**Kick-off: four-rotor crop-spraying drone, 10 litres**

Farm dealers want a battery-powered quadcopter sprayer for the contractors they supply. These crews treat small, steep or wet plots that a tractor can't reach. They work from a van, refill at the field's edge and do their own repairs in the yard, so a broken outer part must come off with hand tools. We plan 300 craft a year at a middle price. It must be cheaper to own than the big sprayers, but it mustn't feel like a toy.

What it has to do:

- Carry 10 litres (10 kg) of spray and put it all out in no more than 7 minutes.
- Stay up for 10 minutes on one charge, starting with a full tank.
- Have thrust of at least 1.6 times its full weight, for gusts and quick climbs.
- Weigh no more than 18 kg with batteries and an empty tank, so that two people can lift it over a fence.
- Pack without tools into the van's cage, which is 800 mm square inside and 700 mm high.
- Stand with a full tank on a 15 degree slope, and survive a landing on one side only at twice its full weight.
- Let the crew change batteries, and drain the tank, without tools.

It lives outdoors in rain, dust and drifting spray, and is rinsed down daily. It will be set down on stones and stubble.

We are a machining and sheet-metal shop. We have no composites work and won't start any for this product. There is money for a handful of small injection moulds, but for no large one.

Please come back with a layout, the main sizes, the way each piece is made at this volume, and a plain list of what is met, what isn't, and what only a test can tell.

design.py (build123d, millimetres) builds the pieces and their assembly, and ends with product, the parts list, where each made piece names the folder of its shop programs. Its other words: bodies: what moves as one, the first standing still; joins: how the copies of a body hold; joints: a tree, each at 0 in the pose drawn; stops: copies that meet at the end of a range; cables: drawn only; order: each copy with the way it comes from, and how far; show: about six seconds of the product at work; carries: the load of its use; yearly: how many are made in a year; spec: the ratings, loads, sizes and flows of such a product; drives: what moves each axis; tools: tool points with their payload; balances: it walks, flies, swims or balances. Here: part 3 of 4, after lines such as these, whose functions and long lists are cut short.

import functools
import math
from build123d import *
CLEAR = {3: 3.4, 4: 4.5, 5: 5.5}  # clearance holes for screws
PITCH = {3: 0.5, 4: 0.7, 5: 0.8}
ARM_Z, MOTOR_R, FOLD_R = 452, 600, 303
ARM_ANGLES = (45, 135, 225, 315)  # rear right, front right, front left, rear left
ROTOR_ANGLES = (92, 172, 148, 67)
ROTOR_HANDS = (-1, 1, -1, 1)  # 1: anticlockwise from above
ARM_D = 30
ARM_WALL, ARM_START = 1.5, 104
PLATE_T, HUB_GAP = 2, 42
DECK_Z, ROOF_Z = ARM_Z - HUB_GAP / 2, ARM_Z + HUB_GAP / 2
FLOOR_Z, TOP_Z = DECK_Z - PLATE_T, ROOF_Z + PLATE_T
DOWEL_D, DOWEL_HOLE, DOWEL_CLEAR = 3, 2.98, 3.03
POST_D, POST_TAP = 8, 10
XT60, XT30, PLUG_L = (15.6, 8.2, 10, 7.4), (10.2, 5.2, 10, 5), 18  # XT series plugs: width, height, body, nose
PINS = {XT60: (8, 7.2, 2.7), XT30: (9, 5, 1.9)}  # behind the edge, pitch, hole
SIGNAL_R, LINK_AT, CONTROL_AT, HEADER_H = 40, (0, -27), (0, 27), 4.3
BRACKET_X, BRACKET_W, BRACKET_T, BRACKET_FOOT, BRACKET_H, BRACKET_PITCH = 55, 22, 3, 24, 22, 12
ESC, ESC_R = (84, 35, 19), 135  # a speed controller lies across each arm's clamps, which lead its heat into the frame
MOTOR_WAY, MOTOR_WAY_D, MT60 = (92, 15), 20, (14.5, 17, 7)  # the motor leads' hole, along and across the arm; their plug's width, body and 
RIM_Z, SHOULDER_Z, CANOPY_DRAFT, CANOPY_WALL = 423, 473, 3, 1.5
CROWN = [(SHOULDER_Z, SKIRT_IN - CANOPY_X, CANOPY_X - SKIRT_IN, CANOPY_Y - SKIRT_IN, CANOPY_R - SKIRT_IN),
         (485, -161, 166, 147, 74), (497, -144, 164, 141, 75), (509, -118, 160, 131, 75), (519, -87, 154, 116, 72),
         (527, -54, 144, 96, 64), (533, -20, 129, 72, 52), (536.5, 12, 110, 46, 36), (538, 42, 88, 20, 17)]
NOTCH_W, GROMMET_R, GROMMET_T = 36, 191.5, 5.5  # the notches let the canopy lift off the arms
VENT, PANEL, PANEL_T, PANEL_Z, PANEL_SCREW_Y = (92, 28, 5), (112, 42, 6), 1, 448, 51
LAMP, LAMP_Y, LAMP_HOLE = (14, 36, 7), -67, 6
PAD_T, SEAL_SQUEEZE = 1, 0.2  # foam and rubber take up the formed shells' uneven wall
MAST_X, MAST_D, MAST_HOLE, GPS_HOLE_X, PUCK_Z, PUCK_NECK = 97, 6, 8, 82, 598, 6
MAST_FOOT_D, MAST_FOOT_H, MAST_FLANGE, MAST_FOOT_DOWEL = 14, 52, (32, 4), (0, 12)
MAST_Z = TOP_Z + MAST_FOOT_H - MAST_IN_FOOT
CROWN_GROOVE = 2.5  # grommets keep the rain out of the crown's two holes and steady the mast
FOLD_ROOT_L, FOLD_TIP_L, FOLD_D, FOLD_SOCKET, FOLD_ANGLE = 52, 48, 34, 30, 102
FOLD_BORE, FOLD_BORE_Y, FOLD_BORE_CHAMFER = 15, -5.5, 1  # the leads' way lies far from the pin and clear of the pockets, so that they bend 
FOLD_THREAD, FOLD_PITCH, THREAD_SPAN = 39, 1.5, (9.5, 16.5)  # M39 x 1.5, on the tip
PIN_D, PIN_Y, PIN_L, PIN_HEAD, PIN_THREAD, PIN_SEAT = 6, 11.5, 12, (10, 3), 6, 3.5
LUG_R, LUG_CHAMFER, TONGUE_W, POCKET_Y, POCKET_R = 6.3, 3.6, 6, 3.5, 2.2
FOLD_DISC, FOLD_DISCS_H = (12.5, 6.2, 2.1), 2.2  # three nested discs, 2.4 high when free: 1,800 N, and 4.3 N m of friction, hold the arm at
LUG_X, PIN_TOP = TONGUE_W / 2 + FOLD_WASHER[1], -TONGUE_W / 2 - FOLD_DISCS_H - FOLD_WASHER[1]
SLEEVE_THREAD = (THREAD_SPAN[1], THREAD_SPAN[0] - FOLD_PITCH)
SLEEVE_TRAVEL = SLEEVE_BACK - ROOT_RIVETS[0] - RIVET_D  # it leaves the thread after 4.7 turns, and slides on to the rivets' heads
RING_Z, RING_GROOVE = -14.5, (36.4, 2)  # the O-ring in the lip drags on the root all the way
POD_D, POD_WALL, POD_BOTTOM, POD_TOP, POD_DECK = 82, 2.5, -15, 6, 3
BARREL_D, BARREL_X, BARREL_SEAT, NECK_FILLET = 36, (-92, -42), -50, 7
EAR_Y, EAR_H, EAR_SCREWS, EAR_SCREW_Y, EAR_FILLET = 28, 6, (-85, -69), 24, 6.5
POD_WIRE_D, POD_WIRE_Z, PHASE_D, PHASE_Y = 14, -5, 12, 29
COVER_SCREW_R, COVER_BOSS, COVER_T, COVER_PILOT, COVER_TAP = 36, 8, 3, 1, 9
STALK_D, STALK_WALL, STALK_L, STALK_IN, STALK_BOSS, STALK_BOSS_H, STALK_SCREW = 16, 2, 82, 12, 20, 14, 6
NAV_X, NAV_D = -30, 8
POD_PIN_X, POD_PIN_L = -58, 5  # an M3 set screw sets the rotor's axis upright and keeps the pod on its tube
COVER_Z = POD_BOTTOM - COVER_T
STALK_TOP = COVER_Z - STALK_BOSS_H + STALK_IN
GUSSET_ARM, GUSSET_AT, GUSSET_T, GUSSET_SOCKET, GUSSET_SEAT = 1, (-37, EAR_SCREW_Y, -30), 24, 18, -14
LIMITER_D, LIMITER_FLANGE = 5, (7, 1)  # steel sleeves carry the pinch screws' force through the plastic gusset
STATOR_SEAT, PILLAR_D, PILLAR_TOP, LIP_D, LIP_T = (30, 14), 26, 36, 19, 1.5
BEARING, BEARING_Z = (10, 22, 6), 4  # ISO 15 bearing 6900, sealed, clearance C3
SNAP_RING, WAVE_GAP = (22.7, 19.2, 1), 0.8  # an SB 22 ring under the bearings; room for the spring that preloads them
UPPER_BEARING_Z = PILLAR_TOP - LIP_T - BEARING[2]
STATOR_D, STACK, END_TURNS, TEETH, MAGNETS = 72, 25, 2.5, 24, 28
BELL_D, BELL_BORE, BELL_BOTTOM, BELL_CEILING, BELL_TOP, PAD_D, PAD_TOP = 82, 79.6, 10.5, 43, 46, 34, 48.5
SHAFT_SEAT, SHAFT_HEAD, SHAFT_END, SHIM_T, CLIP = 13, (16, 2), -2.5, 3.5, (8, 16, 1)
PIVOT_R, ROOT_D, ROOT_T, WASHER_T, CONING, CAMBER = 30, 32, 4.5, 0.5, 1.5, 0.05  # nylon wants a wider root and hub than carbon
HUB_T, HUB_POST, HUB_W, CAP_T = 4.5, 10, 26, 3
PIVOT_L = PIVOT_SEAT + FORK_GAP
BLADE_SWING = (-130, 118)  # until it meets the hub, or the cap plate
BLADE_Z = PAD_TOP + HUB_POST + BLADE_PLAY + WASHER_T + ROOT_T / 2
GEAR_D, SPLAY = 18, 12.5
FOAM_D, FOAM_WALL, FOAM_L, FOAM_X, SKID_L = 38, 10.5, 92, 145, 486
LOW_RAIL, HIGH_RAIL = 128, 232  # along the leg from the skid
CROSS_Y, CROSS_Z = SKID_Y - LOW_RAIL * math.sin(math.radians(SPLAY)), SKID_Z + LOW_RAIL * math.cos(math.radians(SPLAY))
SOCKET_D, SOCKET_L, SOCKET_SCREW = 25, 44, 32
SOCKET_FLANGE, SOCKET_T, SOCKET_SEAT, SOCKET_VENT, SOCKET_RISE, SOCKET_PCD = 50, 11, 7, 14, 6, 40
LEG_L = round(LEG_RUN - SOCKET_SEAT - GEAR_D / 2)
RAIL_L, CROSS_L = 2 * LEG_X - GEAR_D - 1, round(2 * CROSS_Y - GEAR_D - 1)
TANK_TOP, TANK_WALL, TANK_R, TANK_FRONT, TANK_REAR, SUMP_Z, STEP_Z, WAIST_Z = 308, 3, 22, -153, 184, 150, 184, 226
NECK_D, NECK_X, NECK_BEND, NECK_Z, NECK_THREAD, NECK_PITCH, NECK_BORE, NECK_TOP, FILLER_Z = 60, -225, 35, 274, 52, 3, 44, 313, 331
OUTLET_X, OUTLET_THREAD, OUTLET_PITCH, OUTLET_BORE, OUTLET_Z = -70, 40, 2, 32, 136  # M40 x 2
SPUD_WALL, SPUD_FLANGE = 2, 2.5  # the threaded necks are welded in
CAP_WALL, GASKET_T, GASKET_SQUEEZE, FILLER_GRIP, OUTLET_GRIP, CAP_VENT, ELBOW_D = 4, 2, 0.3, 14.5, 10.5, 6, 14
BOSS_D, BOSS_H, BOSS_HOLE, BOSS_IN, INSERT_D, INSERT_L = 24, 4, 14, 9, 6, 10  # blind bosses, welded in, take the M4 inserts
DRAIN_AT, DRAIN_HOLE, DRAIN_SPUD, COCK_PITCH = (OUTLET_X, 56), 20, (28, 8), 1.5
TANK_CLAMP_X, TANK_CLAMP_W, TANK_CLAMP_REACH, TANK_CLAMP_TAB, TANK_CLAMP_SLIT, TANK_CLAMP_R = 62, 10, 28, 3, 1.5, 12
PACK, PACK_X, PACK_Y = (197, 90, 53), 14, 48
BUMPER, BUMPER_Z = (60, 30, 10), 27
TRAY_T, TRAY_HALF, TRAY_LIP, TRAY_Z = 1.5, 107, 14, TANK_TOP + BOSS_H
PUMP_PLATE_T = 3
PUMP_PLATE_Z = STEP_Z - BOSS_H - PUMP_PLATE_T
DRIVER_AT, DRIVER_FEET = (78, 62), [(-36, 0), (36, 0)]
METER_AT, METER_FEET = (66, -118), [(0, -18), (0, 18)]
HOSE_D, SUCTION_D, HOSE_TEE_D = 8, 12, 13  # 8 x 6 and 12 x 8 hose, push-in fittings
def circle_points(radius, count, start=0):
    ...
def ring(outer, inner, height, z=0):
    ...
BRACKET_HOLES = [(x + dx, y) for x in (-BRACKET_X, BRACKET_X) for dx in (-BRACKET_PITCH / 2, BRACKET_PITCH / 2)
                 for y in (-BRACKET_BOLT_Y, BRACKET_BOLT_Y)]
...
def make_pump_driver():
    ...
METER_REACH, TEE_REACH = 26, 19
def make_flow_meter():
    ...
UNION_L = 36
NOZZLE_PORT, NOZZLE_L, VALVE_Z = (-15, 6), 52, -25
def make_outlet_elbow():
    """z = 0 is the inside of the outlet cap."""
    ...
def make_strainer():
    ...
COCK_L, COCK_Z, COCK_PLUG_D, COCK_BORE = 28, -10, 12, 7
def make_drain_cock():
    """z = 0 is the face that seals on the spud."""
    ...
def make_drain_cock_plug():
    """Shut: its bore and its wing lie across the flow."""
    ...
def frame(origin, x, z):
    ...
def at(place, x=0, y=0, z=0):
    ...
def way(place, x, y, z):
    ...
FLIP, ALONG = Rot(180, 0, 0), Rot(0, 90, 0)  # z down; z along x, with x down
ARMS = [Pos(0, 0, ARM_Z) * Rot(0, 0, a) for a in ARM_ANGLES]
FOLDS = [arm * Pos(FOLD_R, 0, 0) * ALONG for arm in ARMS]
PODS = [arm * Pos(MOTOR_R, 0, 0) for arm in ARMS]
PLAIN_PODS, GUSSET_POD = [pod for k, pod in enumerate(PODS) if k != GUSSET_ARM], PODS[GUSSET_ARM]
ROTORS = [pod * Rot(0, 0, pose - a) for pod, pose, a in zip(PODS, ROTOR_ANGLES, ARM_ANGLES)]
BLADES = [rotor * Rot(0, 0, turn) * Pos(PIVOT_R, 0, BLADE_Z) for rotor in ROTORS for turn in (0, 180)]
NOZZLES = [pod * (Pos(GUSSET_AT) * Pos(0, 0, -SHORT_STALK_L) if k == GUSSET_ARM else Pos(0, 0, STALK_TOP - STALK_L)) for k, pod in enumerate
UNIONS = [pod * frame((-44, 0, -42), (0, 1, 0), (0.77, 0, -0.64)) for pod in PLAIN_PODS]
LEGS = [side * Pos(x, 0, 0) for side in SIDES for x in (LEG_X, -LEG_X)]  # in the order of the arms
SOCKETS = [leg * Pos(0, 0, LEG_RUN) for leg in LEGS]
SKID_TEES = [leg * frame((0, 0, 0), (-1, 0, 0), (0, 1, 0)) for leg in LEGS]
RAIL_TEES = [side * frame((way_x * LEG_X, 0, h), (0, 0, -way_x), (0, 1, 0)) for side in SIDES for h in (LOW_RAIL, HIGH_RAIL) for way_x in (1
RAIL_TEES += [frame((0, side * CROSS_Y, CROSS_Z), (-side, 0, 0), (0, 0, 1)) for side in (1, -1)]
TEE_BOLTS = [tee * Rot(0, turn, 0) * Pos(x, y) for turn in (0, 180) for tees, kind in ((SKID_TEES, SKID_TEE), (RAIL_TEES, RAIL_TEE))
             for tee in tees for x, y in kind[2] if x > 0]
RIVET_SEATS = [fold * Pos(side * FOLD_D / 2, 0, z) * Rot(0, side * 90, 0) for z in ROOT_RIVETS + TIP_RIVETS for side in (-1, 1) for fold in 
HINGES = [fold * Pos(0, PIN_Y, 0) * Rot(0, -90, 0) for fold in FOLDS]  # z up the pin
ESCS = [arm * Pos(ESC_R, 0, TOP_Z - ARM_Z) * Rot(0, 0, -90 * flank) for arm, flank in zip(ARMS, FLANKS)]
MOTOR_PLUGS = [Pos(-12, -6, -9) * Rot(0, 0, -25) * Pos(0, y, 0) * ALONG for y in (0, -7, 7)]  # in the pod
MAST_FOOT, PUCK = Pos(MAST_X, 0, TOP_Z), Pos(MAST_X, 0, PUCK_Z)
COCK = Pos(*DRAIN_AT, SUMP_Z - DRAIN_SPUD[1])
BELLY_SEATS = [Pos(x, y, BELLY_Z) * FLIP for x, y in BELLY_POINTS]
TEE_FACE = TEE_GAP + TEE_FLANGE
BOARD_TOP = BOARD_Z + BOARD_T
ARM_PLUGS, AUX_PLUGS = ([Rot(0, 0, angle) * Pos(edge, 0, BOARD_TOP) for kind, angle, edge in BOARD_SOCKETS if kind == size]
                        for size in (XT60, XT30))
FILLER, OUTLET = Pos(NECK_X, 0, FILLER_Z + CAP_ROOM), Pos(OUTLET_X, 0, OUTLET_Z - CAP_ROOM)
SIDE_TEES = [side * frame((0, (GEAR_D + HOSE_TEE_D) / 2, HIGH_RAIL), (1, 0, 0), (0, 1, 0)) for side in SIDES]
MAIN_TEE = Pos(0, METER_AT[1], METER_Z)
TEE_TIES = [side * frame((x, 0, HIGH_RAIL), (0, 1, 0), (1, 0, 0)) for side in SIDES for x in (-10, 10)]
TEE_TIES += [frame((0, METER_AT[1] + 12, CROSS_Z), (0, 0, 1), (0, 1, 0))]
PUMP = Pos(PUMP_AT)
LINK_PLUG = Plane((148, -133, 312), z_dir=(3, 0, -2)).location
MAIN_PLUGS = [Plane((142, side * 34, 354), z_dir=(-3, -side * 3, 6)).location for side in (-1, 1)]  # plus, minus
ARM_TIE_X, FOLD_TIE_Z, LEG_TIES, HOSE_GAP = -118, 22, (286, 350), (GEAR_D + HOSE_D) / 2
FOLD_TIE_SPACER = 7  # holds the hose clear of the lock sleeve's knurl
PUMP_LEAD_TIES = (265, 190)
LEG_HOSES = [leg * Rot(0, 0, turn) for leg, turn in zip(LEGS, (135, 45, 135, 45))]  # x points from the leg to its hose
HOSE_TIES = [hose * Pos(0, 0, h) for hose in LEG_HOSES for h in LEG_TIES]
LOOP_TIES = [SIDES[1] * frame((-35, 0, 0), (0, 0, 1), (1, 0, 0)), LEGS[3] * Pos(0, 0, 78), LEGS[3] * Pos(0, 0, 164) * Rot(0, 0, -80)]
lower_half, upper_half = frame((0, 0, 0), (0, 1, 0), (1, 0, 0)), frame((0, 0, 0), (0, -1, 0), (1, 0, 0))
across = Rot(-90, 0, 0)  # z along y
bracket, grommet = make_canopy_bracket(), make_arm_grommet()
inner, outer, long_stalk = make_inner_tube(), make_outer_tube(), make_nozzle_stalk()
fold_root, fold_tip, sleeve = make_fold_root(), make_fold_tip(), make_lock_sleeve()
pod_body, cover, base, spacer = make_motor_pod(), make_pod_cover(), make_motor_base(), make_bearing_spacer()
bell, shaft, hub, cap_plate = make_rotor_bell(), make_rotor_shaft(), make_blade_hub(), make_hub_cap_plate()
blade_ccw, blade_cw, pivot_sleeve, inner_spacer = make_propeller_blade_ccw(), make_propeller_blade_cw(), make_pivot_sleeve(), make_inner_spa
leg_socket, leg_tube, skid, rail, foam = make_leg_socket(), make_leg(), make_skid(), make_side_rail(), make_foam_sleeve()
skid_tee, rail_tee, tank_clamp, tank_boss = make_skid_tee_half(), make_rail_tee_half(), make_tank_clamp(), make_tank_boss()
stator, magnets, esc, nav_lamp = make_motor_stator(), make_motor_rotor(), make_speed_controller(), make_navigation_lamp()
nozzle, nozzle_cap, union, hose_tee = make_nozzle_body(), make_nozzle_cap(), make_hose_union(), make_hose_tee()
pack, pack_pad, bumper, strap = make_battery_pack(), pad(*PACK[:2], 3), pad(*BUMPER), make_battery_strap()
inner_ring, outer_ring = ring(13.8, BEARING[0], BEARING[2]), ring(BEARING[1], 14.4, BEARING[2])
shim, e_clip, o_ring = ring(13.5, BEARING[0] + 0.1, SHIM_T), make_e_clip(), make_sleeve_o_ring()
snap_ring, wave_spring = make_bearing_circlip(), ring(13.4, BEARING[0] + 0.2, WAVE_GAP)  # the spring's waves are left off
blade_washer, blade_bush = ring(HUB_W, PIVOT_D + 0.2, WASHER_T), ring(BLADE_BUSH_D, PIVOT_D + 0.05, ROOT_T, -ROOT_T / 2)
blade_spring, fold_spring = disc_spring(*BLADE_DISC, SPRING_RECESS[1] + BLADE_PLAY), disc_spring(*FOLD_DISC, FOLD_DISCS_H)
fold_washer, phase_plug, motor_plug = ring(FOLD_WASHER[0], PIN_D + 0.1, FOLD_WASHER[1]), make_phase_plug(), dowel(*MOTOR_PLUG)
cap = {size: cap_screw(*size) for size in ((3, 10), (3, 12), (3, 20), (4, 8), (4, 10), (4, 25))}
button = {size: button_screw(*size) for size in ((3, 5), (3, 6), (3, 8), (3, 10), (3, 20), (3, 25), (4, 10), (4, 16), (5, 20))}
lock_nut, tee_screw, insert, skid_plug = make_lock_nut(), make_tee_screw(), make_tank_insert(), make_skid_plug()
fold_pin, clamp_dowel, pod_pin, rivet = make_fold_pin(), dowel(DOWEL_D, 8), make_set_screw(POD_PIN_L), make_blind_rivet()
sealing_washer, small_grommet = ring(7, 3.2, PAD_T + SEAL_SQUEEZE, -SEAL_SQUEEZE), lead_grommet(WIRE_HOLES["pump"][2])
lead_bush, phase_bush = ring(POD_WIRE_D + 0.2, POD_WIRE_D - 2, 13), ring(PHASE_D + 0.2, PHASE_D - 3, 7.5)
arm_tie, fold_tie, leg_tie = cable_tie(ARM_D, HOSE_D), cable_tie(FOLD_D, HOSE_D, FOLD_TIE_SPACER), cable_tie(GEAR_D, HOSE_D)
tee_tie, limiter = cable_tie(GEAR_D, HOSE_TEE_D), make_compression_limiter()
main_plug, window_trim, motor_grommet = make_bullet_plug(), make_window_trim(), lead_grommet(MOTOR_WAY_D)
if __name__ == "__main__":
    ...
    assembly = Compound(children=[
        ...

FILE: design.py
        *[seat * Pos(0, 0, PAD_T) * button[3, 6] for seat in BELLY_SEATS],  # Belly screw, nylon patch
        *[Rot(0, 0, turn) * Pos(x, BRACKET_Y, DECK_Z) * bracket for turn in (0, 180) for x in (BRACKET_X, -BRACKET_X)],  # Canopy bracket
        *[Pos(x, y, FLOOR_Z) * FLIP * button[3, 5] for x, y in BRACKET_HOLES],  # Bracket screw, thread lock
        make_canopy(),  # Canopy-1
        *[seat.location * Pos(0, 0, PAD_T) * button[3, 6] for seat in CANOPY_SCREWS],  # Canopy screw, nylon patch
        *[seat * sealing_washer for seat in BELLY_SEATS + [plane.location for plane in CANOPY_SCREWS]],  # Sealing washer
        NOSE.location * pad(*PANEL, [(x, 0, CLEAR[3]) for x in (-PANEL_SCREW_Y, PANEL_SCREW_Y)]),  # Vent filter-1
        NOSE.location * Pos(0, 0, PAD_T) * make_nose_panel(),  # Nose panel-1
        *[NOSE.location * Pos(x, 0, PAD_T + PANEL_T) * button[3, 8] for x in (-PANEL_SCREW_Y, PANEL_SCREW_Y)],  # Panel screw
        *[NOSE.location * Pos(x, 0, -CANOPY_WALL) * FLIP * lock_nut for x in (-PANEL_SCREW_Y, PANEL_SCREW_Y)],  # Panel nut
        NOSE.location * Pos(-LAMP_Y, 0, 0) * pad(*LAMP[:2], 3, [(0, 0, LAMP_HOLE)]),  # Lamp pad-1
        NOSE.location * Pos(-LAMP_Y, 0, PAD_T) * module(*LAMP),  # Status lamp-1
        Pos(MAST_X, 0, CROWN[-1][0] - CROWN_GROOVE) * lead_grommet(MAST_HOLE + 0.2, MAST_D - 0.4, CROWN_GROOVE),  # Mast grommet-1
        Pos(GPS_HOLE_X, 0, CROWN[-1][0] - CROWN_GROOVE) * lead_grommet(MAST_HOLE + 0.2, 3, CROWN_GROOVE),  # Antenna lead grommet-1
        MAST_FOOT * make_mast_foot(),  # Mast foot-1
        MAST_FOOT * Pos(*MAST_FOOT_DOWEL, -PLATE_T) * dowel(DOWEL_D, 6),  # Mast foot dowel-1
        MAST_FOOT * Pos(MAST_KEY[0], -6, MAST_KEY[1]) * across * dowel(DOWEL_D, 12),  # Mast key pin-1
        Pos(MAST_X, 0, MAST_Z) * make_antenna_mast(),  # Antenna mast-1
        Pos(MAST_X, 0, CROWN[-1][0] - CROWN_GROOVE - 2.7) * ring(12, MAST_D - 0.04, 1.3),  # Mast retainer-1
        PUCK * make_gnss_antenna(),  # GNSS antenna-1
        PUCK * PUCK_SCREW * make_set_screw(),  # Antenna set screw, nylon patch-1

        *[arm * Pos(ARM_START, 0, 0) * ALONG * inner for arm in ARMS],  # Inner tube
        *[arm * Pos(GROMMET_R, 0, 0) * lower_half * grommet for arm in ARMS],  # Arm grommet
        *[fold * fold_root for fold in FOLDS],  # Fold root
        *[fold * fold_tip for fold in FOLDS],  # Fold tip
        *[hinge * Pos(0, 0, -PIN_TOP) * fold_pin for hinge in HINGES],  # Fold pin
        *[hinge * Pos(0, 0, z) * fold_washer for z in (-LUG_X, TONGUE_W / 2 + FOLD_DISCS_H) for hinge in HINGES],  # Fold washer
        *[hinge * Pos(0, 0, TONGUE_W / 2) * fold_spring for hinge in HINGES],  # Fold disc spring
        *[fold * Pos(0, 0, RING_Z) * o_ring for fold in FOLDS],  # Sleeve O-ring
        *[fold * sleeve for fold in FOLDS],  # Lock sleeve
        *[place * rivet for place in RIVET_SEATS],  # Fold rivet
        *[arm * Pos(OUTER_START, 0, 0) * ALONG * outer for arm in ARMS],  # Outer tube
        *[pod * pod_body for pod in PODS],  # Motor pod
        *[pod * Pos(POD_PIN_X, 0, BARREL_D / 2) * pod_pin for pod in PODS],  # Pod pin, nylon patch
        *[pod * Pos(x, EAR_SCREW_Y, -EAR_H) * FLIP * cap[3, 12] for pod in PLAIN_PODS for x in EAR_SCREWS],  # Pinch screw, thread lock
        *[pod * cover for pod in PODS],  # Pod cover
        *[pod * Pos(x, y, COVER_Z) * FLIP * button[3, 10] for pod in PODS for x, y in COVER_POINTS],  # Cover screw, thread lock
        *[pod * place * motor_plug for pod in PODS for place in MOTOR_PLUGS],  # Motor plug
        *[pod * Pos(NAV_X, 0, COVER_Z) * nav_lamp for pod in PODS],  # Navigation lamp
        *[pod * Pos(BARREL_SEAT, 0, POD_WIRE_Z) * ALONG * lead_bush for pod in PODS],  # Lead bush
        *[pod * Pos(0, PHASE_Y, POD_TOP - POD_DECK - 1) * phase_bush for pod in PODS],  # Phase lead bush
        *[pod * base for pod in PODS],  # Motor base
        *[pod * Pos(x, y, POD_TOP - POD_DECK) * FLIP * cap[4, 10] for pod in PODS for x, y in MOTOR_POINTS],  # Motor screw, thread lock
        *[pod * stator for pod in PODS],  # Motor stator
        *[pod * Pos(0, 0, z) * outer_ring for pod in PODS for z in (BEARING_Z, UPPER_BEARING_Z)],  # Bearing outer ring
        *[pod * Pos(0, 0, z) * inner_ring for pod in PODS for z in (BEARING_Z, UPPER_BEARING_Z)],  # Bearing inner ring
        *[pod * Pos(0, 0, BEARING_Z + BEARING[2]) * spacer for pod in PODS],  # Bearing spacer
        *[pod * Pos(0, 0, BEARING_Z + BEARING[2]) * inner_spacer for pod in PODS],  # Inner spacer
        *[pod * Pos(0, 0, BEARING_Z - SNAP_RING[2]) * snap_ring for pod in PODS],  # Bearing circlip
        *[pod * Pos(0, 0, PILLAR_TOP - LIP_T) * wave_spring for pod in PODS],  # Bearing wave washer
        *[rotor * bell for rotor in ROTORS],  # Rotor bell
        *[rotor * magnets for rotor in ROTORS],  # Motor rotor
        *[rotor * shaft for rotor in ROTORS],  # Rotor shaft
        *[rotor * Pos(0, 0, BEARING_Z - SHIM_T) * shim for rotor in ROTORS],  # Shaft shim
        *[pod * Pos(0, 0, CLIP_Z) * e_clip for pod in PODS],  # Shaft clip
        *[rotor * Pos(0, 0, PAD_TOP) * hub for rotor in ROTORS],  # Blade hub
        *[rotor * Pos(x, y, PAD_TOP + HUB_T) * cap[3, 10] for rotor in ROTORS for x, y in HUB_POINTS],  # Hub screw, thread lock
        *[place * blade_cw for k, place in enumerate(BLADES) if ROTOR_HANDS[k // 2] < 0],  # Propeller blade CW
        *[place * blade_ccw for k, place in enumerate(BLADES) if ROTOR_HANDS[k // 2] > 0],  # Propeller blade CCW
        *[place * Pos(0, 0, z) * blade_washer for z in (-ROOT_T / 2 - WASHER_T, ROOT_T / 2) for place in BLADES],  # Friction washer
        *[rotor * Pos(0, 0, BLADE_Z + ROOT_T / 2 + WASHER_T) * cap_plate for rotor in ROTORS],  # Hub cap plate
        *[place * Pos(0, 0, -ROOT_T / 2 - WASHER_T) * FLIP * blade_spring for place in BLADES],  # Blade disc spring

        *[place * Pos(0, 0, ROOT_T / 2 + WASHER_T - PIVOT_L) * pivot_sleeve for place in BLADES],  # Pivot sleeve
        *[place * blade_bush for place in BLADES],  # Blade bush
        *[place * Pos(0, 0, ROOT_T / 2 + WASHER_T + CAP_T) * button[5, 20] for place in BLADES],  # Blade screw

        *[pod * Pos(0, 0, STALK_TOP - STALK_L) * Rot(0, 0, 90) * long_stalk for pod in PLAIN_PODS],  # Nozzle stalk
        *[pod * Pos(0, STALK_BOSS / 2, STALK_TOP - STALK_SCREW) * across * button[3, 25] for pod in PLAIN_PODS],  # Stalk screw
        *[pod * Pos(0, -STALK_BOSS / 2, STALK_TOP - STALK_SCREW) * across * FLIP * lock_nut for pod in PLAIN_PODS],  # Stalk nut
        GUSSET_POD * make_stalk_bracket(),  # Stalk bracket-1
        *[GUSSET_POD * Pos(x, EAR_SCREW_Y, GUSSET_SEAT) * limiter for x in EAR_SCREWS],  # Compression limiter
        *[GUSSET_POD * Pos(x, EAR_SCREW_Y, GUSSET_SEAT - LIMITER_FLANGE[1]) * FLIP * cap[3, 20] for x in EAR_SCREWS],  # Long pinch screw, thread lock
        NOZZLES[GUSSET_ARM] * Rot(0, 0, 90) * make_short_stalk(),  # Short stalk-1
        GUSSET_POD * Pos(GUSSET_AT) * Pos(0, GUSSET_T / 2, -STALK_SCREW) * across * button_screw(3, 30),  # Bracket stalk screw-1
        GUSSET_POD * Pos(GUSSET_AT) * Pos(0, -GUSSET_T / 2, -STALK_SCREW) * across * FLIP * lock_nut,  # Bracket nut-1
        *[place * nozzle for place in NOZZLES],  # Nozzle body
        *[place * nozzle_cap for place in NOZZLES],  # Nozzle cap
        *[place * Pos(0, STALK_D / 2, STALK_SCREW) * across * button[3, 20] for place in NOZZLES],  # Nozzle screw
        *[place * Pos(0, -STALK_D / 2, STALK_SCREW) * across * FLIP * lock_nut for place in NOZZLES],  # Nozzle nut
        *[place * union for place in UNIONS],  # Hose union
        *[pod * Pos(ARM_TIE_X, 0, 0) * ALONG * arm_tie for pod in PODS],  # Arm tie
        *[fold * Pos(0, 0, FOLD_TIE_Z) * fold_tie for fold in FOLDS],  # Fold tie

        *[place * leg_socket for place in SOCKETS],  # Leg socket
        *[place * Pos(0, 0, -SOCKET_SEAT - LEG_L) * leg_tube for place in SOCKETS],  # Leg
        *[place * Pos(0, SOCKET_D / 2, -SOCKET_SCREW) * across * button[3, 25] for place in SOCKETS],  # Leg screw, thread lock
        *[side * Pos(-SKID_L / 2, 0, 0) * ALONG * skid for side in SIDES],  # Skid
        *[side * Rot(0, turn, 0) * Pos(0, 0, FOAM_X) * foam for side in SIDES for turn in (90, -90)],  # Foam sleeve
        *[side * Rot(0, turn, 0) * Pos(0, 0, SKID_L / 2) * skid_plug for side in SIDES for turn in (90, -90)],  # Skid plug
        *[side * Pos(-RAIL_L / 2, 0, h) * Rot(90 - SPLAY, 0, 0) * ALONG * rail for side in SIDES for h in (LOW_RAIL, HIGH_RAIL)],  # Side rail
        Pos(0, -CROSS_L / 2, CROSS_Z) * across * make_cross_rail(),  # Cross rail-1
        *[tee * Rot(0, turn, 0) * skid_tee for turn in (0, 180) for tee in SKID_TEES],  # Skid tee half
        *[tee * Rot(0, turn, 0) * rail_tee for turn in (0, 180) for tee in RAIL_TEES],  # Rail tee half
        *[place * Pos(0, 0, TEE_FACE) * tee_screw for place in TEE_BOLTS],  # Tee screw
        *[place * leg_tie for place in HOSE_TIES + LOOP_TIES + [LEGS[0] * Pos(0, 0, h) for h in PUMP_LEAD_TIES]],  # Leg tie

        make_tank(),  # Tank-1
        *[place * insert for place in INSERTS],  # Tank insert
        *[place * tank_boss for place in INSERTS],  # Tank boss
        Pos(*DRAIN_AT, SUMP_Z) * FLIP * make_drain_spud(),  # Drain spud-1
        COCK * make_drain_cock(),  # Drain cock-1
        COCK * make_drain_cock_plug(),  # Drain cock plug-1
        Pos(NECK_X, 0, NECK_TOP) * make_filler_spud(),  # Filler spud-1
        Pos(OUTLET_X, 0, SUMP_Z) * FLIP * make_outlet_spud(),  # Outlet spud-1
        FILLER * make_filler_cap(),  # Filler cap-1
        FILLER * ring(NECK_THREAD - 1, NECK_BORE - 2, GASKET_T, -GASKET_T),  # Filler gasket-1
        FILLER * make_vent_valve(),  # Vent valve-1
        OUTLET * FLIP * make_outlet_cap(),  # Outlet cap-1
        OUTLET * ring(OUTLET_THREAD - 1, OUTLET_BORE - 2, GASKET_T),  # Outlet gasket-1
        OUTLET * make_outlet_elbow(),  # Outlet elbow-1
        OUTLET * make_strainer(),  # Strainer-1
        *[side * frame((x, 0, HIGH_RAIL), (0, 0, 1), (-1, 0, 0)) * tank_clamp for side in SIDES for x in (-TANK_CLAMP_X, TANK_CLAMP_X)],  # Tank clamp
        *[place * Pos(0, 0, BOSS_H + TANK_CLAMP_GRIP) * button[4, 16] for place in SIDE_INSERTS],  # Tank screw, thread lock
        Pos(PACK_X, 0, TRAY_Z) * make_battery_tray(),  # Battery tray-1
        *[place * Pos(0, 0, BOSS_H + TRAY_T) * button[4, 10] for place in TOP_INSERTS],  # Tray screw, thread lock
        *[Pos(PACK_X, y, TRAY_Z + TRAY_T) * pack_pad for y in (PACK_Y, -PACK_Y)],  # Battery pad
        *[Pos(PACK_X, y, TRAY_Z + TRAY_T + PAD_T) * pack for y in (PACK_Y, -PACK_Y)],  # Battery pack
        *[frame((PACK_X - PACK[0] / 2, y, TRAY_Z + TRAY_T + PAD_T + BUMPER_Z), (0, 1, 0), (-1, 0, 0)) * bumper for y in (PACK_Y, -PACK_Y)],  # Pack bumper
        *[Pos(PACK_X, 0, TRAY_Z) * Rot(0, 0, turn) * Pos(0, PACK_Y, 0) * strap for turn in (0, 180)],  # Battery strap
        *[place * main_plug for place in MAIN_PLUGS],  # Main plug
        LINK_PLUG * make_bullet_plug(),  # Anti-spark plug-1
        Pos(0, 0, PUMP_PLATE_Z) * make_pump_plate(),  # Pump plate-1
        *[place * Pos(0, 0, BOSS_H + PUMP_PLATE_T) * button[4, 10] for place in FLOOR_INSERTS],  # Pump plate screw, thread lock
        PUMP * make_pump(),  # Pump-1
        PUMP * make_pump_rotor(),  # Pump rotor-1
        Pos(*DRIVER_AT, PUMP_PLATE_Z) * FLIP * make_pump_driver(),  # Pump driver-1
        Pos(*METER_AT, PUMP_PLATE_Z) * FLIP * make_flow_meter(),  # Flow meter-1
        *[Pos(x, y, PUMP_PLATE_Z - FOOT_T) * FLIP * button[3, 6] for x, y in PUMP_SCREWS],  # Pump screw, thread lock
        *[place * hose_tee for place in SIDE_TEES + [MAIN_TEE]],  # Hose tee
        *[place * tee_tie for place in TEE_TIES],  # Tee tie
    ])


# ================================================================ the product
def copies(name, *numbers):
    return [f"{name}-{k}" for k in numbers]


def every(name, count):
    return copies(name, *range(1, count + 1))


def share(name, k, each=1):
    """The copies that belong to arm, leg or side k (from 0)."""
    return copies(name, *range(k * each + 1, (k + 1) * each + 1))


def made(name, material, finish, **more):
    return {name: {"folder": name.lower().replace(" ", "_"), "material": material, "finish": finish, **more}}


def unit(what, finish, grams, material=None, **more):
    return {"bought": what, "finish": finish, "grams": grams, **({"material": material} if material else {}), **more}


def thread(male, d, pitch, start, end):
    return {"male": male, "d": d, "pitch": pitch, "from": list(start), "to": list(end)}


def tapped(d, points, z0, z1):
    return [thread(False, d, PITCH[d], (x, y, z0), (x, y, z1)) for x, y in points]


def spud_thread(d, pitch, hole, height):
    return [thread(True, d, pitch, (0, 0, height), (0, 0, SPUD_FLANGE + 1.5 * pitch))]


def route(d, finish, *runs):
    """A cable or hose. A run is body, place and points; a point is x, y, z and, if it is set, the direction."""
    stops = [(body, Vector(at(place, *p[:3])), Vector(way(place, *p[3:])) if p[3:] else None) for body, place, *points in runs for p in points]
    through = []
    for k, (body, point, heading) in enumerate(stops):
        before, after = stops[max(k - 1, 0)][1], stops[min(k + 1, len(stops) - 1)][1]
        heading = heading or sum((leg.normalized() for leg in (point - before, after - point) if leg.length), Vector())
        through.append([body, [round(v, 2) for v in point], [round(v, 3) for v in heading.normalized()]])
    return {"d": d, "finish": finish, "through": through}


def strand(d, finish, bundle, radius, angle, start=(), end=()):
    """One lead of a bundle, so far from its route and so far round it. Start and end are the runs where it goes its own way."""
    side, along, through = Vector(ABOVE), Vector(bundle[0][2]), []
    for body, point, heading in bundle:
        before, along = along, Vector(heading)
        side -= (before + along) * (side.dot(along) / (1 + before.dot(along)))
        through.append((body, HERE, (*(Vector(point) + side.rotate(Axis((0, 0, 0), along), angle) * radius), *heading)))
    return route(d, finish, *start, *through, *end)


def pump_lead(x):
    """Down the rear right leg, through both ties and past the tee."""
    return [(x + 4, 0, 330), (x, 0, PUMP_LEAD_TIES[0], 0, 0, -1), (x + 3, 13, HIGH_RAIL), (x, 0, PUMP_LEAD_TIES[1], 0, 0, -1)]


def put(names, source, travel, **more):
    return {"put": names, "from": list(source), "travel": travel, **more}


def group(name, steps, source, travel):
    return [{"group": name, "steps": steps}, put(["@" + name], source, travel)]


ALU, HARD_ALU, SHEET, NYLON = "aluminium 6061-T6", "aluminium 7075-T6", "aluminium 5052-H32", "PA6-GF30"
BLACK, CARBON, WHITE, PLASTIC, HOSE = "#1c1c1f anodised aluminium", "#28282c anodised aluminium", "#f4f2ec plastic", "black plastic", "#eee3a6 plastic"
RED, DARK, IVORY = "#a82018 rubber", "black rubber", "#f1ead0 plastic"
MOTOR = "frameless brushless outrunner motor 7225, sensorless, 24 teeth, 28 magnets, 130 rpm/V, 44.4 V 1300 W lasting, twice that for 10 s"
PUMP_UNIT = "diaphragm pump with brushless motor 44.4 V 70 W, 3.5 L/min, built-in bypass valve that opens at 5 bar, IP67"
COCK_UNIT = "quarter-turn drain cock M14 x 1.5 with seal and hose tail"
ABOVE, BELOW, HERE, FOUR = (0, 0, 1), (0, 0, -1), Pos(), range(4)
BLADE_NAMES = [f"Propeller blade {'CCW' if ROTOR_HANDS[k // 2] > 0 else 'CW'}-{k // 4 * 2 + k % 2 + 1}" for k in range(8)]
PLAIN = [k for k in FOUR if k != GUSSET_ARM]
STALKS = ["Short stalk-1" if k == GUSSET_ARM else f"Nozzle stalk-{PLAIN.index(k) + 1}" for k in FOUR]
STALK_NUTS = ["Bracket nut-1" if k == GUSSET_ARM else f"Stalk nut-{PLAIN.index(k) + 1}" for k in FOUR]
STALK_SCREWS = ["Bracket stalk screw-1" if k == GUSSET_ARM else f"Stalk screw-{PLAIN.index(k) + 1}" for k in FOUR]
PINCH_SCREWS = [every("Long pinch screw, thread lock", 2) if k == GUSSET_ARM else share("Pinch screw, thread lock", PLAIN.index(k), 2) for k in FOUR]
SLEEVE_TURN = -round(SLEEVE_TRAVEL / FOLD_PITCH * 360)  # back to the rivets' heads
FOLDED_ROTOR = [(a - pose + 90 + 180) % 360 - 180 for a, pose in zip(ARM_ANGLES, ROTOR_ANGLES)]  # the hub bar lies across the arm

pieces = {
    **made("Lower plate", ALU, CARBON), **made("Upper plate", ALU, CARBON), **made("Clamp cap", ALU, BLACK), **made("Clamp saddle", ALU, BLACK),
    **made("Spacer post", ALU, BLACK, threads=tapped(4, [(0, 0)], 0, POST_TAP) + tapped(4, [(0, 0)], HUB_GAP, HUB_GAP - POST_TAP)),
    **made("Canopy", "ASA", WHITE), **made("Belly shell", "ASA", WHITE), **made("Canopy bracket", SHEET, "aluminium"),
    **made("Nose panel", SHEET, "#e6dccf paint"),
    **made("Arm grommet", "rubber EPDM", DARK),
    **made("Antenna mast", HARD_ALU, BLACK), **made("Mast foot", ALU, BLACK, threads=tapped(4, [(0, 0)], 0, POST_TAP)),
    **made("Distribution board", "FR4", "black"),
    **made("Inner tube", ALU, CARBON), **made("Outer tube", ALU, CARBON), **made("Fold root", HARD_ALU, BLACK),
    **made("Fold tip", HARD_ALU, BLACK, threads=[thread(True, FOLD_THREAD, FOLD_PITCH, *[(0, 0, z) for z in THREAD_SPAN])]),
    **made("Lock sleeve", ALU, BLACK, threads=[thread(False, FOLD_THREAD, FOLD_PITCH, *[(0, 0, z) for z in SLEEVE_THREAD])]),
    **made("Motor pod", ALU, BLACK), **made("Pod cover", ALU, BLACK), **made("Motor base", ALU, BLACK), **made("Bearing spacer", ALU, "aluminium"),
    **made("Inner spacer", ALU, "aluminium"), **made("Rotor bell", ALU, BLACK), **made("Rotor shaft", "stainless steel 303", "stainless steel"),
    **made("Blade hub", ALU, BLACK), **made("Hub cap plate", ALU, BLACK), **made("Pivot sleeve", "stainless steel 303", "stainless steel"),
    **made("Propeller blade CW", NYLON, "#1d1f23 plastic"), **made("Propeller blade CCW", NYLON, "#1d1f23 plastic"),
    **made("Nozzle stalk", ALU, CARBON), **made("Short stalk", ALU, CARBON), **made("Stalk bracket", "PA12", PLASTIC),
    **made("Leg socket", ALU, BLACK), **made("Leg", ALU, CARBON), **made("Skid", ALU, CARBON),
    **made("Side rail", ALU, CARBON), **made("Cross rail", ALU, CARBON),
    **made("Skid tee half", NYLON, PLASTIC), **made("Rail tee half", NYLON, PLASTIC), **made("Foam sleeve", "foam", "#d81828 foam"),
    **made("Tank", "HDPE", IVORY), **made("Filler spud", "HDPE", IVORY, threads=spud_thread(*FILLER_SPUD)),
    **made("Outlet spud", "HDPE", IVORY, threads=spud_thread(*OUTLET_SPUD)), **made("Tank boss", "HDPE", IVORY),
    **made("Drain spud", "HDPE", IVORY, threads=[thread(False, ELBOW_D, COCK_PITCH, (0, 0, DRAIN_SPUD[1]), (0, 0, 1 - TANK_WALL))]),
    **made("Filler cap", "PP", "#f3eedc plastic",
           threads=[thread(False, NECK_THREAD, NECK_PITCH, (0, 0, -CAP_ROOM - FILLER_GRIP), (0, 0, -1.5 * NECK_PITCH))]),
    **made("Outlet cap", "PP", "#f3eedc plastic",
           threads=[thread(False, OUTLET_THREAD, OUTLET_PITCH, (0, 0, -CAP_ROOM - OUTLET_GRIP), (0, 0, -1.5 * OUTLET_PITCH))]),
    **made("Tank clamp", ALU, BLACK), **made("Battery tray", SHEET, BLACK), **made("Pump plate", ALU, BLACK),

    **{name: {"bought": size, "finish": "stainless steel"} for size, names in {
        "ISO4762 M3x10": ["Hub screw, thread lock"], "ISO4762 M3x12": ["Pinch screw, thread lock"], "ISO4762 M3x20": ["Long pinch screw, thread lock"],
        "ISO4762 M4x8": ["Socket screw, thread lock"], "ISO4762 M4x10": ["Motor screw, thread lock"], "ISO4762 M4x25": ["Clamp bolt, thread lock"],
        "ISO7380 M3x5": ["Bracket screw, thread lock"], "ISO7380 M3x8": ["Panel screw"], "ISO7380 M3x10": ["Cover screw, thread lock"],
        "ISO7380 M3x6": ["Board screw, thread lock", "Belly screw, nylon patch", "Canopy screw, nylon patch", "Pump screw, thread lock"],
        "ISO7380 M3x20": ["Nozzle screw"], "ISO7380 M3x25": ["Leg screw, thread lock", "Stalk screw"], "ISO7380 M3x30": ["Bracket stalk screw"],
        "ISO7380 M4x10": ["Post screw, thread lock", "Saddle screw, thread lock", "Upper plate screw, thread lock",
                          "Tray screw, thread lock", "Pump plate screw, thread lock"],
        "ISO7380 M4x16": ["Tank screw, thread lock"], "ISO7380 M5x20": ["Blade screw"], "TAPPING 2.9x13": ["Tee screw"],
        "ISO4026 M3x4": ["Antenna set screw, nylon patch"], "ISO4026 M3x5": ["Pod pin, nylon patch"], "ISO2338 3x6": ["Mast foot dowel"], "ISO2338 3x12": ["Mast key pin"],
        "ISO10511 M3": ["Bracket nut", "Panel nut", "Stalk nut", "Nozzle nut"],
        "ISO2338 3x8": ["Clamp dowel"], "DIN6799 8": ["Shaft clip"], "STANDOFF M3x10": ["Belly standoff"], "STANDOFF M3x8": ["Board standoff"],
        "BEARING 6900": ["Bearing inner ring", "Bearing outer ring"]}.items() for name in names},
    "Blade disc spring": unit("disc spring DIN 2093 C 20 x 10.2 x 0.5, free height 1.15", "stainless steel", 0.9, "stainless steel 304"),
    "Blade bush": unit("plain bush 10 x 14 x 4.5, sintered bronze", "bronze", 2.3),
    "Fold disc spring": unit("three disc springs DIN 2093 A 12.5 x 6.2 x 0.7, nested, free height 2.4", "stainless steel", 1.5, "stainless steel 304"),
    "Fold washer": unit("bronze thrust washer 6.1 x 12 x 0.5", "bronze", 0.4),
    "Bearing circlip": unit("circlip SB 22 for a 22 mm bore, without lugs", "stainless steel", 0.8, "stainless steel 304"),
    "Bearing wave washer": unit("wave spring washer 10.2 x 13.4, free height 1.5, 25 N at 0.8", "stainless steel", 0.1, "stainless steel 304"),
    "Mast retainer": unit("push-on retaining washer for a 6 mm shaft", "stainless steel", 0.3, "stainless steel 304"),
    "Fold pin": unit("low-head shoulder screw 6 x 12 M5, hardened stainless, high-strength thread lock", "stainless steel", 5, "stainless steel 420",
                     threads=[thread(True, 5, PITCH[5], (0, 0, -PIN_L), (0, 0, -PIN_L - PIN_THREAD))]),
    "Fold rivet": unit("blind rivet ISO 15977 3.2 x 6, aluminium, black", BLACK, 0.3, SHEET),
    "Compression limiter": unit("flanged compression limiter M3, 5 x 8", "stainless steel", 1, "stainless steel 304"),
    "Sleeve O-ring": {"bought": "ORING 34x1.5", "material": "rubber EPDM"},
    "Shaft shim": unit("spacer ring 10 x 13.5 x 3.5", "stainless steel", 1.7, "stainless steel 304"),
    "Friction washer": unit("acetal thrust washer 10.2 x 26 x 0.5", "black plastic", 0.3, "acetal (POM)"),
    "Tank insert": unit("knurled heat-set insert M4 x 10", "brass", 1.3, "brass CW617N", threads=tapped(4, [(0, 0)], BOSS_H, BOSS_H - INSERT_L)),
    "Drain cock": unit(COCK_UNIT, PLASTIC, 8, "acetal (POM)", threads=[thread(True, ELBOW_D, COCK_PITCH, (0, 0, 9), (0, 0, 0))]),
    "Drain cock plug": unit(COCK_UNIT, "#c8321e plastic", 3, "acetal (POM)"),
    "Skid plug": unit("ribbed tube plug 18 x 2", PLASTIC, 2, "TPE"),
    "Filler gasket": unit("flat gasket EPDM 51 x 42 x 2", DARK, 2, "rubber EPDM"),
    "Outlet gasket": unit("flat gasket EPDM 39 x 30 x 2", DARK, 1, "rubber EPDM"),
    "Fold tie": unit("cable tie 3.6 x 200 with 7 mm spacer", "white plastic", 1, "PA6", flexible=True),
    **{name: unit(f"cable tie 3.6 x {length}", "white plastic", 0.6, "PA6", flexible=True)
       for name, length in (("Arm tie", 150), ("Leg tie", 100), ("Tee tie", 120), ("Lead tie", 100))},
    "Motor stator": unit(MOTOR, "copper", 400),
    "Motor rotor": unit(MOTOR, "steel", 150),
    "Speed controller": unit("potted brushless speed controller 12S 80 A, 84 x 35 x 19, with MT60 motor socket and its own supply and throttle leads", BLACK, 100),
    "Phase plug": unit("MT60 three-pole plug", "#e8b818 plastic", 6, "PA6"),
    "Motor plug": unit("sleeved 4 mm bullet plug pair, 70 A", PLASTIC, 3),
    "Motor lead grommet": unit("cable grommet 20 x 16 x 2", DARK, 1, "rubber EPDM"),
    "Navigation lamp": unit("LED navigation lamp 5 V 0.5 W, sealed", "#f0a08c plastic", 2),
    "Flight controller": unit("agricultural flight controller with IMU and barometer, 5 V 5 W", "#30343a plastic", 87),
    "Controller pad": unit("self-adhesive damping foam pad 66 x 48 x 3", "dark grey foam", 2, "foam"),
    "Link pad": unit("double-sided foam tape 66 x 36 x 1", "dark grey foam", 1, "foam"),
    "Lamp pad": unit("double-sided foam tape 14 x 36 x 1", "dark grey foam", 0.2, "foam"),
    "Vent filter": unit("open-cell filter foam 112 x 42 x 1.5", "dark grey foam", 0.5, "foam"),
    "Sealing washer": unit("EPDM washer 3.2 x 7 x 1.2", DARK, 0.1, "rubber EPDM"),
    "Battery lead grommet": unit("cable grommet 24 x 20 x 2", DARK, 1.2, "rubber EPDM"),
    "Lead grommet": unit("cable grommet 14 x 10 x 2", DARK, 0.6, "rubber EPDM"),
    "Mast grommet": unit("cable grommet 8 x 5.5 x 2.5", DARK, 0.3, "rubber EPDM"),
    "Antenna lead grommet": unit("split cable grommet 8 x 3 x 2.5", DARK, 0.4, "rubber EPDM"),
    "Window trim": unit("edge trim for 2 mm sheet, 310 long", DARK, 4, "rubber EPDM"),
    "Vent valve": unit("duckbill check valve for a 6 mm hole, lets air in and no liquid out", "white rubber", 0.3, "silicone"),
    "Lead bush": unit("silicone cable sleeve 14 x 12 x 13", DARK, 0.6, "silicone"),
    "Phase lead bush": unit("silicone cable sleeve 12 x 9 x 7.5", DARK, 0.4, "silicone"),
    "Battery pad": unit("self-adhesive anti-slip rubber pad 197 x 90 x 1", DARK, 20, "rubber EPDM"),
    "Pack bumper": unit("self-adhesive rubber pad 60 x 30 x 1", DARK, 2, "rubber EPDM"),
    "Power module": unit("power module 11 to 60 V in, 5 V 3 A out, fused", PLASTIC, 41),
    "Receiver": unit("2.4 GHz radio control receiver, 5 V", PLASTIC, 14),
    "Data link": unit("telemetry radio 12 V 2 W with whip antenna", "#2a2a2e plastic", 62),
    "Status lamp": unit("LED status lamp 5 V 1 W, sealed", "#27b36a plastic", 8),
    "GNSS antenna": unit("GNSS antenna with compass, 5 V, for a 6 mm mast, with a socket for its lead", "#d9d9d4 plastic", 32,
                         threads=[thread(False, 3, PITCH[3], at(PUCK_SCREW, z=0.8), at(PUCK_SCREW, z=-2.5))]),
    **{f"{name} {half}": unit(f"{kind} {half}", "#e8b818 plastic", grams, "PA6")
       for name, kind, grams in (("Arm", "XT60", 4), ("Auxiliary", "XT30", 1)) for half in ("socket", "plug")},
    "Main plug": unit("sleeved 10 mm bullet plug pair, 250 A lasting", "#c8321e plastic", 24),
    "Anti-spark plug": unit("sleeved 10 mm anti-spark bullet plug pair, 250 A lasting", "#c8321e plastic", 26),
    "Battery pack": unit("lithium-polymer battery 6S 22.2 V 16 Ah 15C, with protection board and thermistor", "#9c9c94 plastic", 2000),
    "Battery strap": unit("hook-and-loop strap 25 x 400 with buckle", "black fabric", 10, "fabric", flexible=True),
    "Pump": unit(PUMP_UNIT, PLASTIC, 351), "Pump rotor": unit(PUMP_UNIT, "steel", 90),
    "Pump driver": unit("potted pump driver 21.6 to 60 V 5 A, fused", BLACK, 161),
    "Flow meter": unit("turbine flow meter 0.3 to 6 L/min, 5 V", PLASTIC, 35),
    "Hose tee": unit("push-in tee 8 mm", PLASTIC, 9, "acetal (POM)"), "Hose union": unit("push-in union 8 mm", "#1b2238 plastic", 6, "acetal (POM)"),
    "Nozzle body": unit("nozzle body with diaphragm anti-drip valve, M14 x 1.5", PLASTIC, 24, "PA6",
                        threads=[thread(True, 14, 1.5, (0, 0, 9 - NOZZLE_L), (0, 0, -NOZZLE_L))]),
    "Nozzle cap": unit("nozzle cap with 110 degree fan tip, 0.45 L/min at 3 bar", "#10c88a plastic", 8, "acetal (POM)",
                       threads=[thread(False, 14, 1.5, (0, 0, 9 - NOZZLE_L), (0, 0, -NOZZLE_L))]),
    "Outlet elbow": unit("swivel bulkhead elbow M14 x 1.5 for 12 mm hose, with seal", "brass", 38, "brass CW617N",
                         threads=[thread(True, ELBOW_D, 1.5, (0, 0, 7), (0, 0, -3))]),
    "Strainer": unit("suction strainer M14 x 1.5, 50 mesh", "white plastic", 6, "PP", threads=[thread(False, ELBOW_D, 1.5, (0, 0, 0), (0, 0, 8))]),
}

# The hose unions, the bullet plugs and the lead tie hang on their hoses and leads, and have no join.
bodies, joints, joins, drives, stops = {"frame": ["Lower plate-1"]}, [], [], [], []
for k in FOUR:
    n, radial = k + 1, way(ARMS[k], 1, 0, 0)
    one = lambda name: f"{name}-{n}"
    bodies[f"arm {n}"] = [*map(one, ("Fold tip", "Outer tube", "Motor pod", "Pod pin, nylon patch", "Pod cover",
                                     "Navigation lamp", "Motor base", "Motor stator", "Bearing spacer", "Bearing circlip",
                                     "Lead bush", "Phase lead bush", "Nozzle body", "Nozzle cap", "Nozzle screw", "Nozzle nut", "Arm tie", "Fold tie")),
                          one("Fold pin"), *copies("Fold washer", n, n + 4), *copies("Fold rivet", n + 8, n + 12, n + 16, n + 20),
                          STALKS[k], STALK_SCREWS[k], STALK_NUTS[k], *PINCH_SCREWS[k], *share("Cover screw, thread lock", k, 4),
                          *share("Motor screw, thread lock", k, 4), *share("Bearing outer ring", k, 2), *share("Motor plug", k, 3),
                          *(["Stalk bracket-1", *every("Compression limiter", 2)] if k == GUSSET_ARM else share("Hose union", PLAIN.index(k)))]
    bodies[f"sleeve {n}"] = [one("Lock sleeve"), one("Sleeve O-ring")]
    bodies[f"rotor {n}"] = [*map(one, ("Rotor bell", "Motor rotor", "Rotor shaft", "Bearing wave washer", "Shaft shim", "Shaft clip",
                                       "Inner spacer", "Blade hub", "Hub cap plate")),
                            *share("Bearing inner ring", k, 2), *share("Hub screw, thread lock", k, 4),
                            *share("Pivot sleeve", k, 2), *share("Blade screw", k, 2), *share("Blade disc spring", k, 2),
                            *share("Friction washer", k, 2), *share("Friction washer", k + 4, 2)]
    joints += [{"name": f"fold {n}", "type": "hinge", "on": "frame", "moves": f"arm {n}",
                "at": at(FOLDS[k], 0, PIN_Y, 0), "axis": ABOVE, "range": [0, FOLD_ANGLE],
                "after": {f"lock {n}": SLEEVE_TURN, f"rotor {n}": FOLDED_ROTOR[k], f"blade {n}a": 90, f"blade {n}b": -90},
                "holds_by": [one("Fold washer"), one("Fold root")]},
               {"name": f"lock {n}", "type": "screw", "on": "frame", "moves": f"sleeve {n}", "at": at(FOLDS[k]),
                "axis": radial, "pitch": FOLD_PITCH, "range": [SLEEVE_TURN, 0]},  # its thread is on the tip, but it stays on the root
               {"name": f"rotor {n}", "type": "hinge", "on": f"arm {n}", "moves": f"rotor {n}", "at": at(PODS[k]), "axis": ABOVE}]
    for j, letter in ((2 * k, "a"), (2 * k + 1, "b")):
        bodies[f"blade {n}{letter}"] = [BLADE_NAMES[j], f"Blade bush-{j + 1}"]
        joints.append({"name": f"blade {n}{letter}", "type": "hinge", "on": f"rotor {n}", "moves": f"blade {n}{letter}",
                       "at": at(BLADES[j]), "axis": ABOVE, "range": sorted(ROTOR_HANDS[k] * a for a in BLADE_SWING),
                       "holds_by": [f"Friction washer-{j + 1}", BLADE_NAMES[j]]})
    stops += [{"joint": f"fold {n}", "at": FOLD_ANGLE, "between": [one("Fold tip"), one("Fold root")]},
              {"joint": f"lock {n}", "at": 0, "between": [one("Lock sleeve"), one("Fold root")]},
              {"joint": f"lock {n}", "at": SLEEVE_TURN, "between": [one("Lock sleeve"), one("Fold rivet")]}]
    drives.append({"joint": f"rotor {n}", "by": [one("Motor stator"), one("Motor rotor")], "rated": 2.5, "peak": 4, "speed": 30000, "brake": False})
    joins += [[one(a), one(b), how] for a, b, how in (
        ("Inner tube", "Fold root", "glue"), ("Outer tube", "Fold tip", "glue"),
        ("Arm grommet", "Inner tube", "press"), ("Motor pod", "Outer tube", "clamp"),
        ("Motor stator", "Motor base", "glue"), ("Motor rotor", "Rotor bell", "glue"),
        ("Rotor shaft", "Rotor bell", "press"), ("Phase plug", "Speed controller", "press"),
        ("Navigation lamp", "Pod cover", "glue"), ("Lead bush", "Motor pod", "press"), ("Phase lead bush", "Motor pod", "press"),
        ("Arm tie", "Outer tube", "tie"), ("Fold tie", "Fold tip", "tie"))]
    joins += [[name, one("Motor base"), "press"] for name in share("Bearing outer ring", k, 2)]
    joins += [[name, one("Blade hub"), "press"] for name in share("Pivot sleeve", k, 2)]
    joins += [[f"Blade bush-{j + 1}", BLADE_NAMES[j], "glue"] for j in (2 * k, 2 * k + 1)]
    joins += [[half, one("Inner tube"), "clamp"] for half in copies("Clamp saddle", n, n + 4) + copies("Clamp cap", n, n + 4)]
    joins += [[one("Clamp dowel"), one("Clamp saddle"), "press"]]
    joins += [[f"Fold rivet-{n + 4 * j}", one(half), "crimp"]
              for j, half in enumerate(2 * ["Fold root"] + 4 * ["Fold tip"])]  # riveted
    joins += [[tie, one("Leg"), "tie"] for tie in share("Leg tie", k, 2)] + [[one("Arm socket"), "Distribution board-1", "solder"]]
    joins += [[one(end), f"Skid-{k // 2 + 1}", "press"] for end in ("Foam sleeve", "Skid plug")]
    joins += [[one("Tank clamp"), f"Side rail-{k // 2 * 2 + 2}", "clamp"]]
    joins += [[half, held, "clamp"] for half in copies("Skid tee half", n, n + 4) for held in (one("Leg"), f"Skid-{k // 2 + 1}")]
    joins += [[one("Tee tie"), held, "tie"] for held in (f"Hose tee-{k // 2 + 1}", f"Side rail-{k // 2 * 2 + 2}")]
RAIL_TEE_TUBES = [(f"Leg-{j // 4 * 2 + j % 2 + 1}", f"Side rail-{j // 2 + 1}") for j in range(8)]
RAIL_TEE_TUBES += [("Side rail-1", "Cross rail-1"), ("Side rail-3", "Cross rail-1")]
joins += [[half, held, "clamp"] for j, tubes in enumerate(RAIL_TEE_TUBES) for half in copies("Rail tee half", j + 1, j + 11) for held in tubes]
joins += [[name, "Lower plate-1", "press"] for name in every("Belly standoff", 6) + every("Board standoff", 6)]  # self-clinching
joins += [[f"Tank insert-{n}", f"Tank boss-{n}", "press"] for n in range(1, len(INSERTS) + 1)]  # knurled, and pressed in hot
joins += [[name, "Tank-1", "weld"] for name in ("Filler spud-1", "Outlet spud-1", "Drain spud-1", *every("Tank boss", len(INSERTS)))]  # spin welds
joins += [[name, "Distribution board-1", "solder"] for name in every("Auxiliary socket", 2)]
joins += [[f"{name} plug-{n}", f"{name} socket-{n}", "press"] for name, count in (("Arm", 4), ("Auxiliary", 2))
          for n in range(1, count + 1)]  # held by their sprung contacts, and pulled by hand
joins += [[f"{a}-1", f"{b}-1", "glue"] for a, b in (("Controller pad", "Upper plate"), ("Flight controller", "Controller pad"),
                                                    ("Link pad", "Belly shell"), ("Data link", "Link pad"),
                                                    ("Lamp pad", "Canopy"), ("Status lamp", "Lamp pad"))]  # the pads are sticky on both faces
joins += [[name, "Upper plate-1", "glue"] for name in ("Power module-1", "Receiver-1", *every("Speed controller", 4))]  # on thin tape that is left off
joins += [["Vent valve-1", "Filler cap-1", "snap"]]
joins += [[f"{a}-1", f"{b}-1", "press"] for a, b in (("Mast foot dowel", "Mast foot"), ("Mast key pin", "Mast foot"),
                                                     ("Mast retainer", "Antenna mast"), ("Mast grommet", "Antenna mast"))]
joins += [[f"Pack bumper-{n}", f"Battery pack-{n}", "glue"] for n in (1, 2)]
joins += [[name, "Battery tray-1", "glue"] for name in every("Battery pad", 2)]
joins += [[f"Battery strap-{n}", held, "tie"] for n in (1, 2) for held in (f"Battery pack-{n}", "Battery tray-1")]  # buckled
joins += [[a, b, "tie"] for a, b in (("Leg tie-9", "Skid-2"), ("Leg tie-10", "Leg-4"), ("Leg tie-11", "Leg-4"),
                                     ("Leg tie-12", "Leg-1"), ("Leg tie-13", "Leg-1"), ("Tee tie-5", "Hose tee-3"), ("Tee tie-5", "Cross rail-1"))]
bodies.update({"pump rotor": ["Pump rotor-1"], "drain cock": ["Drain cock plug-1"], "filler cap": ["Filler cap-1", "Filler gasket-1", "Vent valve-1"]})
joints += [{"name": "pump", "type": "hinge", "on": "frame", "moves": "pump rotor", "at": at(PUMP), "axis": [1, 0, 0]},
           {"name": "drain", "type": "hinge", "on": "frame", "moves": "drain cock", "at": at(COCK, z=COCK_Z), "axis": [1, 0, 0]},
           {"name": "filler cap", "type": "screw", "on": "frame", "moves": "filler cap", "at": at(FILLER),
            "axis": ABOVE, "pitch": NECK_PITCH, "range": [0, 2160], "comes_out": True}]
drives.append({"joint": "pump", "by": ["Pump-1", "Pump rotor-1"], "rated": 0.2, "peak": 0.4, "speed": 18000, "brake": False})

# Supply rails
#   44.4 V, 85 A in hover, 220 A for seconds: two 6S packs in series through the anti-spark plug, which is made last and pulled first;
#   a main plug in each pole frees the packs, and 6 AWG leads run from these to the board. No fuse protects the rotor leads yet: the main fuse between the packs is still to be worked out.
#     rotors 1 to 4, 21 A each, 55 A peak: XT60 and 12 AWG to the 80 A controller on the upper plate; MT60 and three 12 AWG phases through
#     the arm, which the controller switches off when it is disarmed or shorted; bullet plugs in the pod to the stator; no brake or encoder
#     pump, 1.6 A: 7 A fuse and XT30 to its driver, then to the pump
#     power module, 0.3 A: 2 A fuse and XT30
#   12 V, 0.3 A, from the board's converter behind a 1 A fuse: data link, on a three-way JST GH plug (throttle leads two-way, control lead six-way)
#   5 V, 3 A, from the power module: flight controller, which feeds receiver, GNSS antenna, status lamp and flow meter
#   5 V, 0.1 A, from each speed controller: its navigation lamp
# Signals: flight controller to the board's control header, and from there a lead to each speed controller; one lead to pump driver and flow meter.
# The motors are stopped by the disarm switch on the remote, or by loss of the link.
X, Y, Z, BACK, LEFT, SINK = (1, 0, 0), (0, 1, 0), (0, 0, 1), (-1, 0, 0), (0, -1, 0), (0, 0, -1)
HEADER_Z, FC_Z, MODULE_Z, PACK_REAR = BOARD_TOP + HEADER_H, TOP_Z + CONTROLLER_PAD + CONTROLLER[2] / 2, TOP_Z + 6, PACK_X + PACK[0] / 2
FC_X, FC_Y, MODULE_X = CONTROLLER[0] / 2, CONTROLLER[1] / 2, AVIONICS_AT[0] + POWER_MODULE[0] / 2
LEAD_D, BUNDLE_R, CONDUIT_D = 4, 2.4, 11  # the conduit guards the leads through the fold, and is stiff enough to push them back in
COIL_START, COIL_STEP, COIL_RADII = 522, 15, (6, 8, 9, 9, 9, 9, 9, 9, 8, 6)  # loose turns give the fold 45 of slack; it takes 30
# Ways in the hub, as along an arm, across it and up: the supply and throttle leads rise through a window, the phases through their grommet
SUPPLY_WAYS = {1: [(95, 14, 1), (89, 34, 26), (90, 41, 35), (101, 54, 40)], -1: [(93, 2, 0), (93, 21, 20), (98, 47, 34), (113, 56, 34)]}
THROTTLE_WAY = [(53, 8, 7), (63, 12, 15), (103, 35, 40), (125, 51, 41)]
PHASE_WAY = [(129, 3, 1), (96, 9, 10), (96, 30, 41), (99, 48, 47), (120, 75, 41)]
cables = []

for k, flank in enumerate(FLANKS):
    arm, out = f"arm {k + 1}", (1, -1)[k % 2]
    for side, finish in ((-1, RED), (1, DARK)):
        y = side * PINS[XT60][1] / 2
        cables.append(route(LEAD_D, finish, ("frame", ARM_PLUGS[k], (PLUG_L, y, XT60[1] / 2, *X)),
                            ("frame", ARMS[k], *[(x, flank * a, z) for x, a, z in SUPPLY_WAYS[side * flank]]),
                            ("frame", ESCS[k], (-ESC[0] / 2, 2 * y, ESC[2] / 2, *X))))
    cables.append(route(2.4, "grey rubber", ("frame", ARMS[k], (SIGNAL_R, 0, HEADER_Z - ARM_Z, *Z), *[(x, flank * a, z) for x, a, z in THROTTLE_WAY]),
                        ("frame", ESCS[k], (-ESC[0] / 2, 0, ESC[2] - 4, *X))))
    coil = [(COIL_START - j * COIL_STEP, *circle_points(r, 1, 270 - 90 * j)[0], -COIL_STEP, *circle_points(r * math.pi / 2, 1, 180 - 90 * j)[0])
            for j, r in enumerate(COIL_RADII)]
    fold_way = [(arm, FOLDS[k], (0, FOLD_BORE_Y, FOLD_TIP_L + 8, *SINK)), ("frame", FOLDS[k], (0, FOLD_BORE_Y, -FOLD_ROOT_L, *SINK))]
    bundle = route(0, DARK, (arm, PODS[k], (-38, 0, POD_WIRE_Z, *BACK), (BARREL_SEAT, 0, POD_WIRE_Z, *BACK)), (arm, ARMS[k], *coil), *fold_way,
                   ("frame", ARMS[k], (150, 0, -3, *BACK), *[(x, -flank * y, z) for x, y, z in PHASE_WAY]),
                   ("frame", ESCS[k] * ESC_SOCKET, (0, 0, MT60[1], *SINK)))["through"]
    phases = route(0, DARK, (arm, PODS[k], (30, 7, -9, -0.45, 1, 0), (12, 21, -10, -0.85, 0.5, 0),
                             (0, PHASE_Y, 4, *Z), (0, PHASE_Y, STATOR_SEAT[1] - END_TURNS, *Z)))["through"]
    for j, plug in enumerate(PODS[k] * place for place in MOTOR_PLUGS):
        cables += [strand(LEAD_D, DARK, bundle, BUNDLE_R, -120 * j, [(arm, plug, (0, 0, 0, *SINK))]),
                   strand(3.5, DARK, phases, 2.1, 120 * j, [(arm, plug, (0, 0, MOTOR_PLUG[1], *Z))])]
    cables += [route(CONDUIT_D, PLASTIC, *fold_way),
               strand(1.2, DARK, bundle[:-1], 3.8, 180,
                      [(arm, PODS[k], (NAV_X, 2, POD_BOTTOM + COVER_PILOT, *Z), (-29, 10, -9), (-22, 22, -11), (-13, 20, -12.5), (-22, 8, -12.5))],
                      [("frame", ESCS[k], *[(ESC[0] / 2 + x, 0, ESC[2] - 1.5, *BACK) for x in (MT60[1], 0)])])]
    port = (arm, NOZZLES[k], (NOZZLE_PORT[0], 0, NOZZLE_PORT[1], *SINK))
    if k == GUSSET_ARM:
        hose_end = [(arm, PODS[k], (-82, 1, -28), (-57, 7, -52)), port]
    else:
        hose_end = [(arm, PODS[k], (BARREL_X[0], 0, -22.5, 1, 0, -0.05)), (arm, UNIONS[PLAIN.index(k)], (0, 0, -UNION_L / 2, *Z))]
        cables.append(route(HOSE_D, PLASTIC, (arm, UNIONS[PLAIN.index(k)], (0, 0, UNION_L / 2, *Z)), port))
    cables.append(route(HOSE_D, HOSE, ("frame", SIDES[k // 2], (out * TEE_REACH, 15.5, HIGH_RAIL, out, 0, 0), (out * 66, 17, HIGH_RAIL + 9)),
                        ("frame", LEG_HOSES[k], *[(HOSE_GAP, 0, h, *Z) for h in LEG_TIES]),
                        ("frame", ARMS[k], (188, out * 17, -54), (224, out * 5, -35), (282, 0, -32, *X)),
                        (arm, FOLDS[k], ((FOLD_D + HOSE_D) / 2 + FOLD_TIE_SPACER, 0, FOLD_TIE_Z, -0.05, 0, 1)), (arm, ARMS[k], (405, 0, -27, *X)),
                        (arm, PODS[k], (ARM_TIE_X, 0, -ARM_D / 2 - 4, 1, 0, -0.05)), *hose_end))
